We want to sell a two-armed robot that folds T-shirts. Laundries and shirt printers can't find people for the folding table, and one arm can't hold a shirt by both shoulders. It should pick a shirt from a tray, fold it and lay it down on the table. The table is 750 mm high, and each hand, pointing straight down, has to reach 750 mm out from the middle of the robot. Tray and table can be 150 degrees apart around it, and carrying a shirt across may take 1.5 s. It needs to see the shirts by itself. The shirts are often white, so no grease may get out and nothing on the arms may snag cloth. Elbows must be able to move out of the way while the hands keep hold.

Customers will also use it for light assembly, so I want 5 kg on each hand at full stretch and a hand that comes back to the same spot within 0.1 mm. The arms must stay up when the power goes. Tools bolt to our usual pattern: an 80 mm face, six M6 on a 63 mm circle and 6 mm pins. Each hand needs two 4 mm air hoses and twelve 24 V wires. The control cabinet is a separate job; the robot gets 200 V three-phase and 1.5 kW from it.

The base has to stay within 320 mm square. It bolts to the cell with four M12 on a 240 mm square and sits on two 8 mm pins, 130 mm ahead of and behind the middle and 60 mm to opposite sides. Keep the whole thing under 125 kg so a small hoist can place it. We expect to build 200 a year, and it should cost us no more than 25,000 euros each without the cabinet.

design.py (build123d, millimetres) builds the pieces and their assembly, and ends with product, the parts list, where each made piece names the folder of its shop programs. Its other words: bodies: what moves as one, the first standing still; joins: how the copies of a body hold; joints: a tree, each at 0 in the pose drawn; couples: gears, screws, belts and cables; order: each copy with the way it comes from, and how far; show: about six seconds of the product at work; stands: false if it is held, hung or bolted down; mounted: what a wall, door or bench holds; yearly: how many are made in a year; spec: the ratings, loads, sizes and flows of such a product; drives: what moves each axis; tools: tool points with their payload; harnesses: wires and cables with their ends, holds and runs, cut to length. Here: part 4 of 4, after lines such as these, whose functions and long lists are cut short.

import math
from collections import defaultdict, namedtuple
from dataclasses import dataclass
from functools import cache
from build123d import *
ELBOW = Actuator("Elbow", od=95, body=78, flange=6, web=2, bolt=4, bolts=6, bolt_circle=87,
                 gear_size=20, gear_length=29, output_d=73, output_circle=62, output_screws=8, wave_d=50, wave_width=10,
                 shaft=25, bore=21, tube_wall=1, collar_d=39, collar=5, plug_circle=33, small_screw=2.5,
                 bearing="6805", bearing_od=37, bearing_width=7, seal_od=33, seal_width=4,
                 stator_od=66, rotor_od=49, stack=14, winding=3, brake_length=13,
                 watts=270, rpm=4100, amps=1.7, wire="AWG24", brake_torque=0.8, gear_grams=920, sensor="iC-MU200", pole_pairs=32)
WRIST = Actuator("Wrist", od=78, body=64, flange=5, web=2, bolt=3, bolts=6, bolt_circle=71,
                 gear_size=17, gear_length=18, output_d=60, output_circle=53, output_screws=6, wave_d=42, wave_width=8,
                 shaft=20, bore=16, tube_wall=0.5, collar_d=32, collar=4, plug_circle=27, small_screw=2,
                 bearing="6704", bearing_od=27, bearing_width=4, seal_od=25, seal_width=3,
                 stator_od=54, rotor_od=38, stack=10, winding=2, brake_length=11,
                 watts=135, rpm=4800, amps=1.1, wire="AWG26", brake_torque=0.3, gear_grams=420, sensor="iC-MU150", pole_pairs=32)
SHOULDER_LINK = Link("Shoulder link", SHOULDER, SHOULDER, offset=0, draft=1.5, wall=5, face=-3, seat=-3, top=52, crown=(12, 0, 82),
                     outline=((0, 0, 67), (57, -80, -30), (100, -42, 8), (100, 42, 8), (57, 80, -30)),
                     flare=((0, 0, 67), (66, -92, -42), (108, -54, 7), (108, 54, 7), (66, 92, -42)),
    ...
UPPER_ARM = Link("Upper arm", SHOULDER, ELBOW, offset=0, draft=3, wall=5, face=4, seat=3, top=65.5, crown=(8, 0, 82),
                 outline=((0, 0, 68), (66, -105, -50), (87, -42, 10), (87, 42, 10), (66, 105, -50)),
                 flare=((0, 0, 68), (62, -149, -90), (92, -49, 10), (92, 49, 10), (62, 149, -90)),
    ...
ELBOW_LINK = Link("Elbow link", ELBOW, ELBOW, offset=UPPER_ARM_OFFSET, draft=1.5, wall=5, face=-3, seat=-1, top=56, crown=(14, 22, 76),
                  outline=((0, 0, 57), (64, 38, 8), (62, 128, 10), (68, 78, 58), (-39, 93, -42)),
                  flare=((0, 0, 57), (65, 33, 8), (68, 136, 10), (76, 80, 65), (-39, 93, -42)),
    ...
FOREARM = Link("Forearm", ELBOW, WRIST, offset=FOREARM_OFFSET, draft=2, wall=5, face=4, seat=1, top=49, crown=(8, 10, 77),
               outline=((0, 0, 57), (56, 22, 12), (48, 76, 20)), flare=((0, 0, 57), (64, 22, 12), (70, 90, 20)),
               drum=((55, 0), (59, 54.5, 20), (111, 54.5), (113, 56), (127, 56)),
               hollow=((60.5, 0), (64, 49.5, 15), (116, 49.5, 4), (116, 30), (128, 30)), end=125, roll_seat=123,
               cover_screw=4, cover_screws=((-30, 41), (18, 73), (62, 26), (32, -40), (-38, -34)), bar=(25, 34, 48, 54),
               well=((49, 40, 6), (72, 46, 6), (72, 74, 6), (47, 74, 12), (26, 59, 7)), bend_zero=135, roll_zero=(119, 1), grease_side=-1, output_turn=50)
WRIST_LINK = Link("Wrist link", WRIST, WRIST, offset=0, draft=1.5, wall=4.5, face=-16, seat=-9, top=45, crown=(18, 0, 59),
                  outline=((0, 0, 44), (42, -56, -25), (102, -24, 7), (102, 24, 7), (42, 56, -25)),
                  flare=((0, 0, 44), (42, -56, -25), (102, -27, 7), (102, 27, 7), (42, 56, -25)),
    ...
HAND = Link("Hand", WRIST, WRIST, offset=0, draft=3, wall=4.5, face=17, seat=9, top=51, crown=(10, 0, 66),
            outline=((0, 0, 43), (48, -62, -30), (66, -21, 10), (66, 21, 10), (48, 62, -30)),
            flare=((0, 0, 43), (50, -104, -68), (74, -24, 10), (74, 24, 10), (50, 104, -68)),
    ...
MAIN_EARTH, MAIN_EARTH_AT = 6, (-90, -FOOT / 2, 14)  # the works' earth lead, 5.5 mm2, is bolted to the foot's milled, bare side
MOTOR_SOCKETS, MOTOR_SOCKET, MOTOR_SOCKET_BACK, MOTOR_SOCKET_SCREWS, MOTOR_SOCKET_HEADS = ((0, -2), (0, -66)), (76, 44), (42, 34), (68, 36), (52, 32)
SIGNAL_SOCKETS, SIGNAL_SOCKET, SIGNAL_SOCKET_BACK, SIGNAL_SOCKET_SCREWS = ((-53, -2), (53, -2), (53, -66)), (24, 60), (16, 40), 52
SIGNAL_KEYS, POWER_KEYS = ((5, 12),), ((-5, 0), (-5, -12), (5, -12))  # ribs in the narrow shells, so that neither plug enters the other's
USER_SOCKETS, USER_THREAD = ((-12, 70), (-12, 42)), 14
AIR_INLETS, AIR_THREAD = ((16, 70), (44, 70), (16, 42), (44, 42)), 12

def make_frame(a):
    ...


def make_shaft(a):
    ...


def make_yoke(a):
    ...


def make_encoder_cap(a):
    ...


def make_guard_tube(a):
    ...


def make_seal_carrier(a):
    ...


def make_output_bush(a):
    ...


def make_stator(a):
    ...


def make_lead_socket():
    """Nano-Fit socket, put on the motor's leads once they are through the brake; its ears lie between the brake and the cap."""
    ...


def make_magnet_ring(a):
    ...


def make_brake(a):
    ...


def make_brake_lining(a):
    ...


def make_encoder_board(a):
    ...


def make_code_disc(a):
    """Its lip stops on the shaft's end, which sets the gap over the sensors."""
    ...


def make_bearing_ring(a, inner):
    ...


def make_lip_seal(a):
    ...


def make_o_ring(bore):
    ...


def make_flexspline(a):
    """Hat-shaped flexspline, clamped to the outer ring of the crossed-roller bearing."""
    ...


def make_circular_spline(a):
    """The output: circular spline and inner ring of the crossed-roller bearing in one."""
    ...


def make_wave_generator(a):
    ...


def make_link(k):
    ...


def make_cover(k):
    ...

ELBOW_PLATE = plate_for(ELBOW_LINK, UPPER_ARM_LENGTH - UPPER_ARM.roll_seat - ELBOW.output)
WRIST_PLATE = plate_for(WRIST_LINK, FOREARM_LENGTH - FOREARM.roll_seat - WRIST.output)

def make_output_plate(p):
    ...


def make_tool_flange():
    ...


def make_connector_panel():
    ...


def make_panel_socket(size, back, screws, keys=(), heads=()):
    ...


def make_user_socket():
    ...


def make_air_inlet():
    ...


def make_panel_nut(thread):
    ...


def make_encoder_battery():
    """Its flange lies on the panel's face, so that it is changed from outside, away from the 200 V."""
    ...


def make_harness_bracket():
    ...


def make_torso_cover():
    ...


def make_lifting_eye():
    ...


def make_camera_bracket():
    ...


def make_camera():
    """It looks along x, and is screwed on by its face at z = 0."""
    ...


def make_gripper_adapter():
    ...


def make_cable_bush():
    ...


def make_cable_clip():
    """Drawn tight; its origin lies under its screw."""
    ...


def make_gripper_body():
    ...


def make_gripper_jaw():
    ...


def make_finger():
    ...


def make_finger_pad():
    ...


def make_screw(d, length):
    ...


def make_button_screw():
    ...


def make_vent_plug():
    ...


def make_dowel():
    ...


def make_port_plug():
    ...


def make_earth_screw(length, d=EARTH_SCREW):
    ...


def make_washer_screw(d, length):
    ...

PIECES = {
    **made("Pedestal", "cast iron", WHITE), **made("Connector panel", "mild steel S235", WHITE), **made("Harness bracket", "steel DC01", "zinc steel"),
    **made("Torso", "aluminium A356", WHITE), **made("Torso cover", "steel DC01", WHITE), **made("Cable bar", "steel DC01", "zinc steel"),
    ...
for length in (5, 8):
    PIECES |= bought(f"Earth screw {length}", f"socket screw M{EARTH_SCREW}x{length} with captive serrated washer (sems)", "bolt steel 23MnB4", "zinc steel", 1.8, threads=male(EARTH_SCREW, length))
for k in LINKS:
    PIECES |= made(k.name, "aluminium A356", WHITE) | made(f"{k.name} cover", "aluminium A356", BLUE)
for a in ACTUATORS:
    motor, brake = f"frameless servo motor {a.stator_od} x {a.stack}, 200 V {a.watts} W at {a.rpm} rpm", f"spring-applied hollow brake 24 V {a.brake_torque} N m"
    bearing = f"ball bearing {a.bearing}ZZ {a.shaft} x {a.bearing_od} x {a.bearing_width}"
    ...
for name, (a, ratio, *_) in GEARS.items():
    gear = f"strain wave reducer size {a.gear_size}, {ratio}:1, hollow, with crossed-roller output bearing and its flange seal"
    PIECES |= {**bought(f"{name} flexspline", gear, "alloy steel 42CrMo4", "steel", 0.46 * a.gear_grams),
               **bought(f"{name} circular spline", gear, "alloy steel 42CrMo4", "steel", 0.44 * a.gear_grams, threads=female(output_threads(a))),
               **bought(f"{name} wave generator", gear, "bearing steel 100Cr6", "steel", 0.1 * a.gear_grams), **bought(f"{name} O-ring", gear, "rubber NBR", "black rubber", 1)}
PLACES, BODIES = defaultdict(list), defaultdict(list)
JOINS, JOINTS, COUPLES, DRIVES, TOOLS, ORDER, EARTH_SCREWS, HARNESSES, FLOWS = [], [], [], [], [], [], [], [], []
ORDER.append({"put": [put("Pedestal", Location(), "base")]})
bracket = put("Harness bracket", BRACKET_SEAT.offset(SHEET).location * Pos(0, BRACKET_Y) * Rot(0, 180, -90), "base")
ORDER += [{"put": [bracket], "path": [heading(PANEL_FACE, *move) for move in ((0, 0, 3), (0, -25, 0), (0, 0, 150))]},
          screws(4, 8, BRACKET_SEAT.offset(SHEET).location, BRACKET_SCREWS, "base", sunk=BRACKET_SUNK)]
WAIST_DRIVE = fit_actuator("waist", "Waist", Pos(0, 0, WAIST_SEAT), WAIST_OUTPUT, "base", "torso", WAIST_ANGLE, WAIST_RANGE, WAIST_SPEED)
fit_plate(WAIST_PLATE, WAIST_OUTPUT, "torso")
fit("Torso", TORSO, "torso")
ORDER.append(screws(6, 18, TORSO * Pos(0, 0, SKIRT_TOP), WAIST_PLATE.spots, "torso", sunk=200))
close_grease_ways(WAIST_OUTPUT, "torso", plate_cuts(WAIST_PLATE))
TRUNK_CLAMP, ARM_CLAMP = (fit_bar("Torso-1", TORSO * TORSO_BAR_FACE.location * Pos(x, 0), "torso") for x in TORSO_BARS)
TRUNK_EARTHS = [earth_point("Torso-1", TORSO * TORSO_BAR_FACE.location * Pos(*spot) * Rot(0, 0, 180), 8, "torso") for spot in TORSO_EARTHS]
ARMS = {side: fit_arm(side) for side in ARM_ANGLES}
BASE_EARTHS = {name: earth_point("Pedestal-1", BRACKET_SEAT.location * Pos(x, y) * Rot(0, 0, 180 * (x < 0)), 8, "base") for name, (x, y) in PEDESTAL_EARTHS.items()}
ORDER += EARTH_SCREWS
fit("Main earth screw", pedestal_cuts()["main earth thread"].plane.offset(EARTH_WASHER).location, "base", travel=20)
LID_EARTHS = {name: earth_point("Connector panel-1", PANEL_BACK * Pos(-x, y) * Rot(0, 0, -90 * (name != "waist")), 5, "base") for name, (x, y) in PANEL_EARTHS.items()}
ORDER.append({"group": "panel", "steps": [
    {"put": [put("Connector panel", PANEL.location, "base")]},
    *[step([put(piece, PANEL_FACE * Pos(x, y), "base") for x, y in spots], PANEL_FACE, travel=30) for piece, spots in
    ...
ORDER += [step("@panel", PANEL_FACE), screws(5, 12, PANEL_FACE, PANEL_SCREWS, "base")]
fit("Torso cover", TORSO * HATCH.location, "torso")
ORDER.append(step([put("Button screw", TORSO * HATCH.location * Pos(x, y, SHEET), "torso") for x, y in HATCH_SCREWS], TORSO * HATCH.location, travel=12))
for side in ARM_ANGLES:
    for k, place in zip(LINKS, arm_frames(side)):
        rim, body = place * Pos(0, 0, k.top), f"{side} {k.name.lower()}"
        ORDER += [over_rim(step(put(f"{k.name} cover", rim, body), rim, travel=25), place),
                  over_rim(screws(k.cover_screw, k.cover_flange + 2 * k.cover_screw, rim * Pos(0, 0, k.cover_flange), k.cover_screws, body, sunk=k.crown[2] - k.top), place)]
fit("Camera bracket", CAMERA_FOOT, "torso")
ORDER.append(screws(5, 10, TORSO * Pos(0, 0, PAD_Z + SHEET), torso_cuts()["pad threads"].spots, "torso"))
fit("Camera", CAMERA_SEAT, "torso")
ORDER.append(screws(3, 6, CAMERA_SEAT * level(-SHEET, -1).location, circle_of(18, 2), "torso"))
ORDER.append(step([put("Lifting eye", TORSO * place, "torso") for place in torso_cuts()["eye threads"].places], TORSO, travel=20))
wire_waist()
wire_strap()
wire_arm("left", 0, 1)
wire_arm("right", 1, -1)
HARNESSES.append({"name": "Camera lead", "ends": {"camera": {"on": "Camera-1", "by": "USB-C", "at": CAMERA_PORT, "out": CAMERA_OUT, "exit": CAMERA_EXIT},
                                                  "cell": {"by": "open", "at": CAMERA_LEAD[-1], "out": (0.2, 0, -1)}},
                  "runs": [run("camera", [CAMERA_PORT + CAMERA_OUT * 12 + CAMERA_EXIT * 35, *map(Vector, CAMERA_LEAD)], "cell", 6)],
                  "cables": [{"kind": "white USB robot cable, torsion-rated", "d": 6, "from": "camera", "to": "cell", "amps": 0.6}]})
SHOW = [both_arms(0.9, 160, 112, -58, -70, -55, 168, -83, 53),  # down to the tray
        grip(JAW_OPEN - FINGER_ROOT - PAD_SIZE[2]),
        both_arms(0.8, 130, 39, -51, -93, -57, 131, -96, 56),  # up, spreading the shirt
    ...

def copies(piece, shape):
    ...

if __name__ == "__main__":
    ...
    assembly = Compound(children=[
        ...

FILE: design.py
        *copies("Shoulder link", make_link(SHOULDER_LINK)),  # Shoulder link
        *copies("Upper arm", make_link(UPPER_ARM)),  # Upper arm
        *copies("Elbow frame", make_frame(ELBOW)),  # Elbow frame
        *copies("Elbow stator", make_stator(ELBOW)),  # Elbow stator
        *copies("Elbow brake", make_brake(ELBOW)),  # Elbow brake
        *copies("Elbow encoder cap", make_encoder_cap(ELBOW)),  # Elbow encoder cap
        *copies("Elbow shaft", make_shaft(ELBOW)),  # Elbow shaft
        *copies("Elbow yoke", make_yoke(ELBOW)),  # Elbow yoke
        *copies("Elbow rotor", make_magnet_ring(ELBOW)),  # Elbow rotor
        *copies("Elbow brake lining", make_brake_lining(ELBOW)),  # Elbow brake lining
        *copies("Elbow code disc", make_code_disc(ELBOW)),  # Elbow code disc
        *copies("Elbow bearing outer", make_bearing_ring(ELBOW, inner=False)),  # Elbow bearing outer
        *copies("Elbow bearing inner", make_bearing_ring(ELBOW, inner=True)),  # Elbow bearing inner
        *copies("Elbow lip seal", make_lip_seal(ELBOW)),  # Elbow lip seal
        *copies("Elbow guard tube", make_guard_tube(ELBOW)),  # Elbow guard tube
        *copies("Elbow encoder board", make_encoder_board(ELBOW)),  # Elbow encoder board
        *copies("Elbow O-ring", make_o_ring(ELBOW.output_d)),  # Elbow O-ring
        *copies("Elbow flexspline", make_flexspline(ELBOW)),  # Elbow flexspline
        *copies("Elbow wave generator", make_wave_generator(ELBOW)),  # Elbow wave generator
        *copies("Elbow circular spline", make_circular_spline(ELBOW)),  # Elbow circular spline
        *copies("Elbow output bush", make_output_bush(ELBOW)),  # Elbow output bush
        *copies("Elbow seal carrier", make_seal_carrier(ELBOW)),  # Elbow seal carrier
        *copies("Elbow plate", make_output_plate(ELBOW_PLATE)),  # Elbow plate
        *copies("Elbow link", make_link(ELBOW_LINK)),  # Elbow link
        *copies("Forearm", make_link(FOREARM)),  # Forearm
        *copies("Wrist frame", make_frame(WRIST)),  # Wrist frame
        *copies("Wrist stator", make_stator(WRIST)),  # Wrist stator
        *copies("Wrist brake", make_brake(WRIST)),  # Wrist brake
        *copies("Wrist encoder cap", make_encoder_cap(WRIST)),  # Wrist encoder cap
        *copies("Wrist shaft", make_shaft(WRIST)),  # Wrist shaft
        *copies("Wrist yoke", make_yoke(WRIST)),  # Wrist yoke
        *copies("Wrist rotor", make_magnet_ring(WRIST)),  # Wrist rotor
        *copies("Wrist brake lining", make_brake_lining(WRIST)),  # Wrist brake lining
        *copies("Wrist code disc", make_code_disc(WRIST)),  # Wrist code disc
        *copies("Wrist bearing outer", make_bearing_ring(WRIST, inner=False)),  # Wrist bearing outer
        *copies("Wrist bearing inner", make_bearing_ring(WRIST, inner=True)),  # Wrist bearing inner
        *copies("Wrist lip seal", make_lip_seal(WRIST)),  # Wrist lip seal
        *copies("Wrist guard tube", make_guard_tube(WRIST)),  # Wrist guard tube
        *copies("Wrist encoder board", make_encoder_board(WRIST)),  # Wrist encoder board
        *copies("Wrist O-ring", make_o_ring(WRIST.output_d)),  # Wrist O-ring
        *copies("Wrist flexspline", make_flexspline(WRIST)),  # Wrist flexspline
        *copies("Wrist wave generator", make_wave_generator(WRIST)),  # Wrist wave generator
        *copies("Wrist circular spline", make_circular_spline(WRIST)),  # Wrist circular spline
        *copies("Wrist output bush", make_output_bush(WRIST)),  # Wrist output bush
        *copies("Wrist seal carrier", make_seal_carrier(WRIST)),  # Wrist seal carrier
        *copies("Wrist plate", make_output_plate(WRIST_PLATE)),  # Wrist plate
        *copies("Wrist link", make_link(WRIST_LINK)),  # Wrist link
        *copies("Hand", make_link(HAND)),  # Hand
        *copies("Flange O-ring", make_o_ring(WRIST.output_d)),  # Flange O-ring
        *copies("Flange flexspline", make_flexspline(WRIST)),  # Flange flexspline
        *copies("Flange wave generator", make_wave_generator(WRIST)),  # Flange wave generator
        *copies("Flange circular spline", make_circular_spline(WRIST)),  # Flange circular spline
        *copies("Flange encoder board", make_encoder_board(WRIST)),  # Flange encoder board
        *copies("Motor lead socket", make_lead_socket()),  # Motor lead socket
        *copies("Port plug", make_port_plug()),  # Port plug
        *copies("Earth screw 5", make_earth_screw(5)),  # Earth screw 5
        *copies("Earth screw 8", make_earth_screw(8)),  # Earth screw 8
        *copies("Main earth screw", make_earth_screw(12, MAIN_EARTH)),  # Main earth screw
        *copies("Vent plug", make_vent_plug()),  # Vent plug
        *copies("Cable bush", make_cable_bush()),  # Cable bush
        *copies("Cable clip", make_cable_clip()),  # Cable clip
        *copies("Tool flange", make_tool_flange()),  # Tool flange
        *copies("Gripper adapter", make_gripper_adapter()),  # Gripper adapter
        *copies("Dowel", make_dowel()),  # Dowel
        *copies("Gripper body", make_gripper_body()),  # Gripper body
        *copies("Gripper jaw", make_gripper_jaw()),  # Gripper jaw
        *copies("Finger", make_finger()),  # Finger
        *copies("Finger pad", make_finger_pad()),  # Finger pad
        *copies("Harness bracket", make_harness_bracket()),  # Harness bracket
        *copies("Connector panel", make_connector_panel()),  # Connector panel
        *copies("Motor socket", make_panel_socket(MOTOR_SOCKET, MOTOR_SOCKET_BACK, MOTOR_SOCKET_SCREWS, heads=MOTOR_SOCKET_HEADS)),  # Motor socket
        *copies("Signal socket", make_panel_socket(SIGNAL_SOCKET, SIGNAL_SOCKET_BACK, (0, SIGNAL_SOCKET_SCREWS), SIGNAL_KEYS)),  # Signal socket
        *copies("Waist motor socket", make_panel_socket(SIGNAL_SOCKET, SIGNAL_SOCKET_BACK, (0, SIGNAL_SOCKET_SCREWS), POWER_KEYS)),  # Waist motor socket
        *copies("User socket", make_user_socket()),  # User socket
        *copies("Air inlet", make_air_inlet()),  # Air inlet
        *copies("User socket nut", make_panel_nut(USER_THREAD)),  # User socket nut
        *copies("Air inlet nut", make_panel_nut(AIR_THREAD)),  # Air inlet nut
        *copies("Encoder battery", make_encoder_battery()),  # Encoder battery
        *copies("Torso cover", make_torso_cover()),  # Torso cover
        *copies("Button screw", make_button_screw()),  # Button screw
        *copies("Shoulder link cover", make_cover(SHOULDER_LINK)),  # Shoulder link cover
        *copies("Upper arm cover", make_cover(UPPER_ARM)),  # Upper arm cover
        *copies("Elbow link cover", make_cover(ELBOW_LINK)),  # Elbow link cover
        *copies("Forearm cover", make_cover(FOREARM)),  # Forearm cover
        *copies("Wrist link cover", make_cover(WRIST_LINK)),  # Wrist link cover
        *copies("Hand cover", make_cover(HAND)),  # Hand cover
        *copies("Camera bracket", make_camera_bracket()),  # Camera bracket
        *copies("Camera", make_camera()),  # Camera
        *copies("Lifting eye", make_lifting_eye()),  # Lifting eye
        *copies("Screw M2x5", make_screw(2, 5)),  # Screw M2x5
        *copies("Screw M2x6", make_screw(2, 6)),  # Screw M2x6
        *copies("Screw M2x25", make_screw(2, 25)),  # Screw M2x25
        *copies("Screw M2.5x8", make_screw(2.5, 8)),  # Screw M2.5x8
        *copies("Screw M2.5x30", make_screw(2.5, 30)),  # Screw M2.5x30
        *copies("Screw M3x6", make_screw(3, 6)),  # Screw M3x6
        *copies("Screw M3x8", make_screw(3, 8)),  # Screw M3x8
        *copies("Screw M3x10", make_screw(3, 10)),  # Screw M3x10
        *copies("Screw M3x14", make_screw(3, 14)),  # Screw M3x14
        *copies("Screw M3x16", make_screw(3, 16)),  # Screw M3x16
        *copies("Screw M3x22", make_screw(3, 22)),  # Screw M3x22
        *copies("Screw M3x30", make_screw(3, 30)),  # Screw M3x30
        *copies("Screw M3x35", make_screw(3, 35)),  # Screw M3x35
        *copies("Screw M4x8", make_screw(4, 8)),  # Screw M4x8
        *copies("Screw M4x12", make_screw(4, 12)),  # Screw M4x12
        *copies("Screw M4x14", make_screw(4, 14)),  # Screw M4x14
        *copies("Screw M4x16", make_screw(4, 16)),  # Screw M4x16
        *copies("Screw M4x35", make_screw(4, 35)),  # Screw M4x35
        *copies("Screw M5x10", make_screw(5, 10)),  # Screw M5x10
        *copies("Screw M5x12", make_screw(5, 12)),  # Screw M5x12
        *copies("Screw M5x16", make_screw(5, 16)),  # Screw M5x16
        *copies("Screw M5x18", make_screw(5, 18)),  # Screw M5x18
        *copies("Screw M5x22", make_screw(5, 22)),  # Screw M5x22
        *copies("Screw M5x45", make_screw(5, 45)),  # Screw M5x45
        *copies("Screw M6x12", make_screw(6, 12)),  # Screw M6x12
        *copies("Screw M6x18", make_screw(6, 18)),  # Screw M6x18
        *copies("Screw M6x55", make_screw(6, 55)),  # Screw M6x55
        *copies("Washer screw M3x14", make_washer_screw(3, 14)),  # Washer screw M3x14
        *copies("Washer screw M4x16", make_washer_screw(4, 16)),  # Washer screw M4x16
        *copies("Washer screw M5x18", make_washer_screw(5, 18)),  # Washer screw M5x18
    ])

product = {
    "name": "Dual-arm robot, 15 axes, 5 kg an arm",
    "yearly": 200,
    "pieces": PIECES,
    "bodies": dict(BODIES),
    "joins": JOINS,
    "joints": JOINTS,
    "couples": COUPLES,
    "drives": DRIVES,
    "tools": TOOLS,
    "harnesses": HARNESSES,
    "order": ORDER,
    "show": SHOW,
    "stands": False,
    "mounted": ["Pedestal-1"],  # by the cell's four M12 bolts
    "spec": {"grams": 111400, "volts": 200, "watts": 1500, "flows": FLOWS},
}
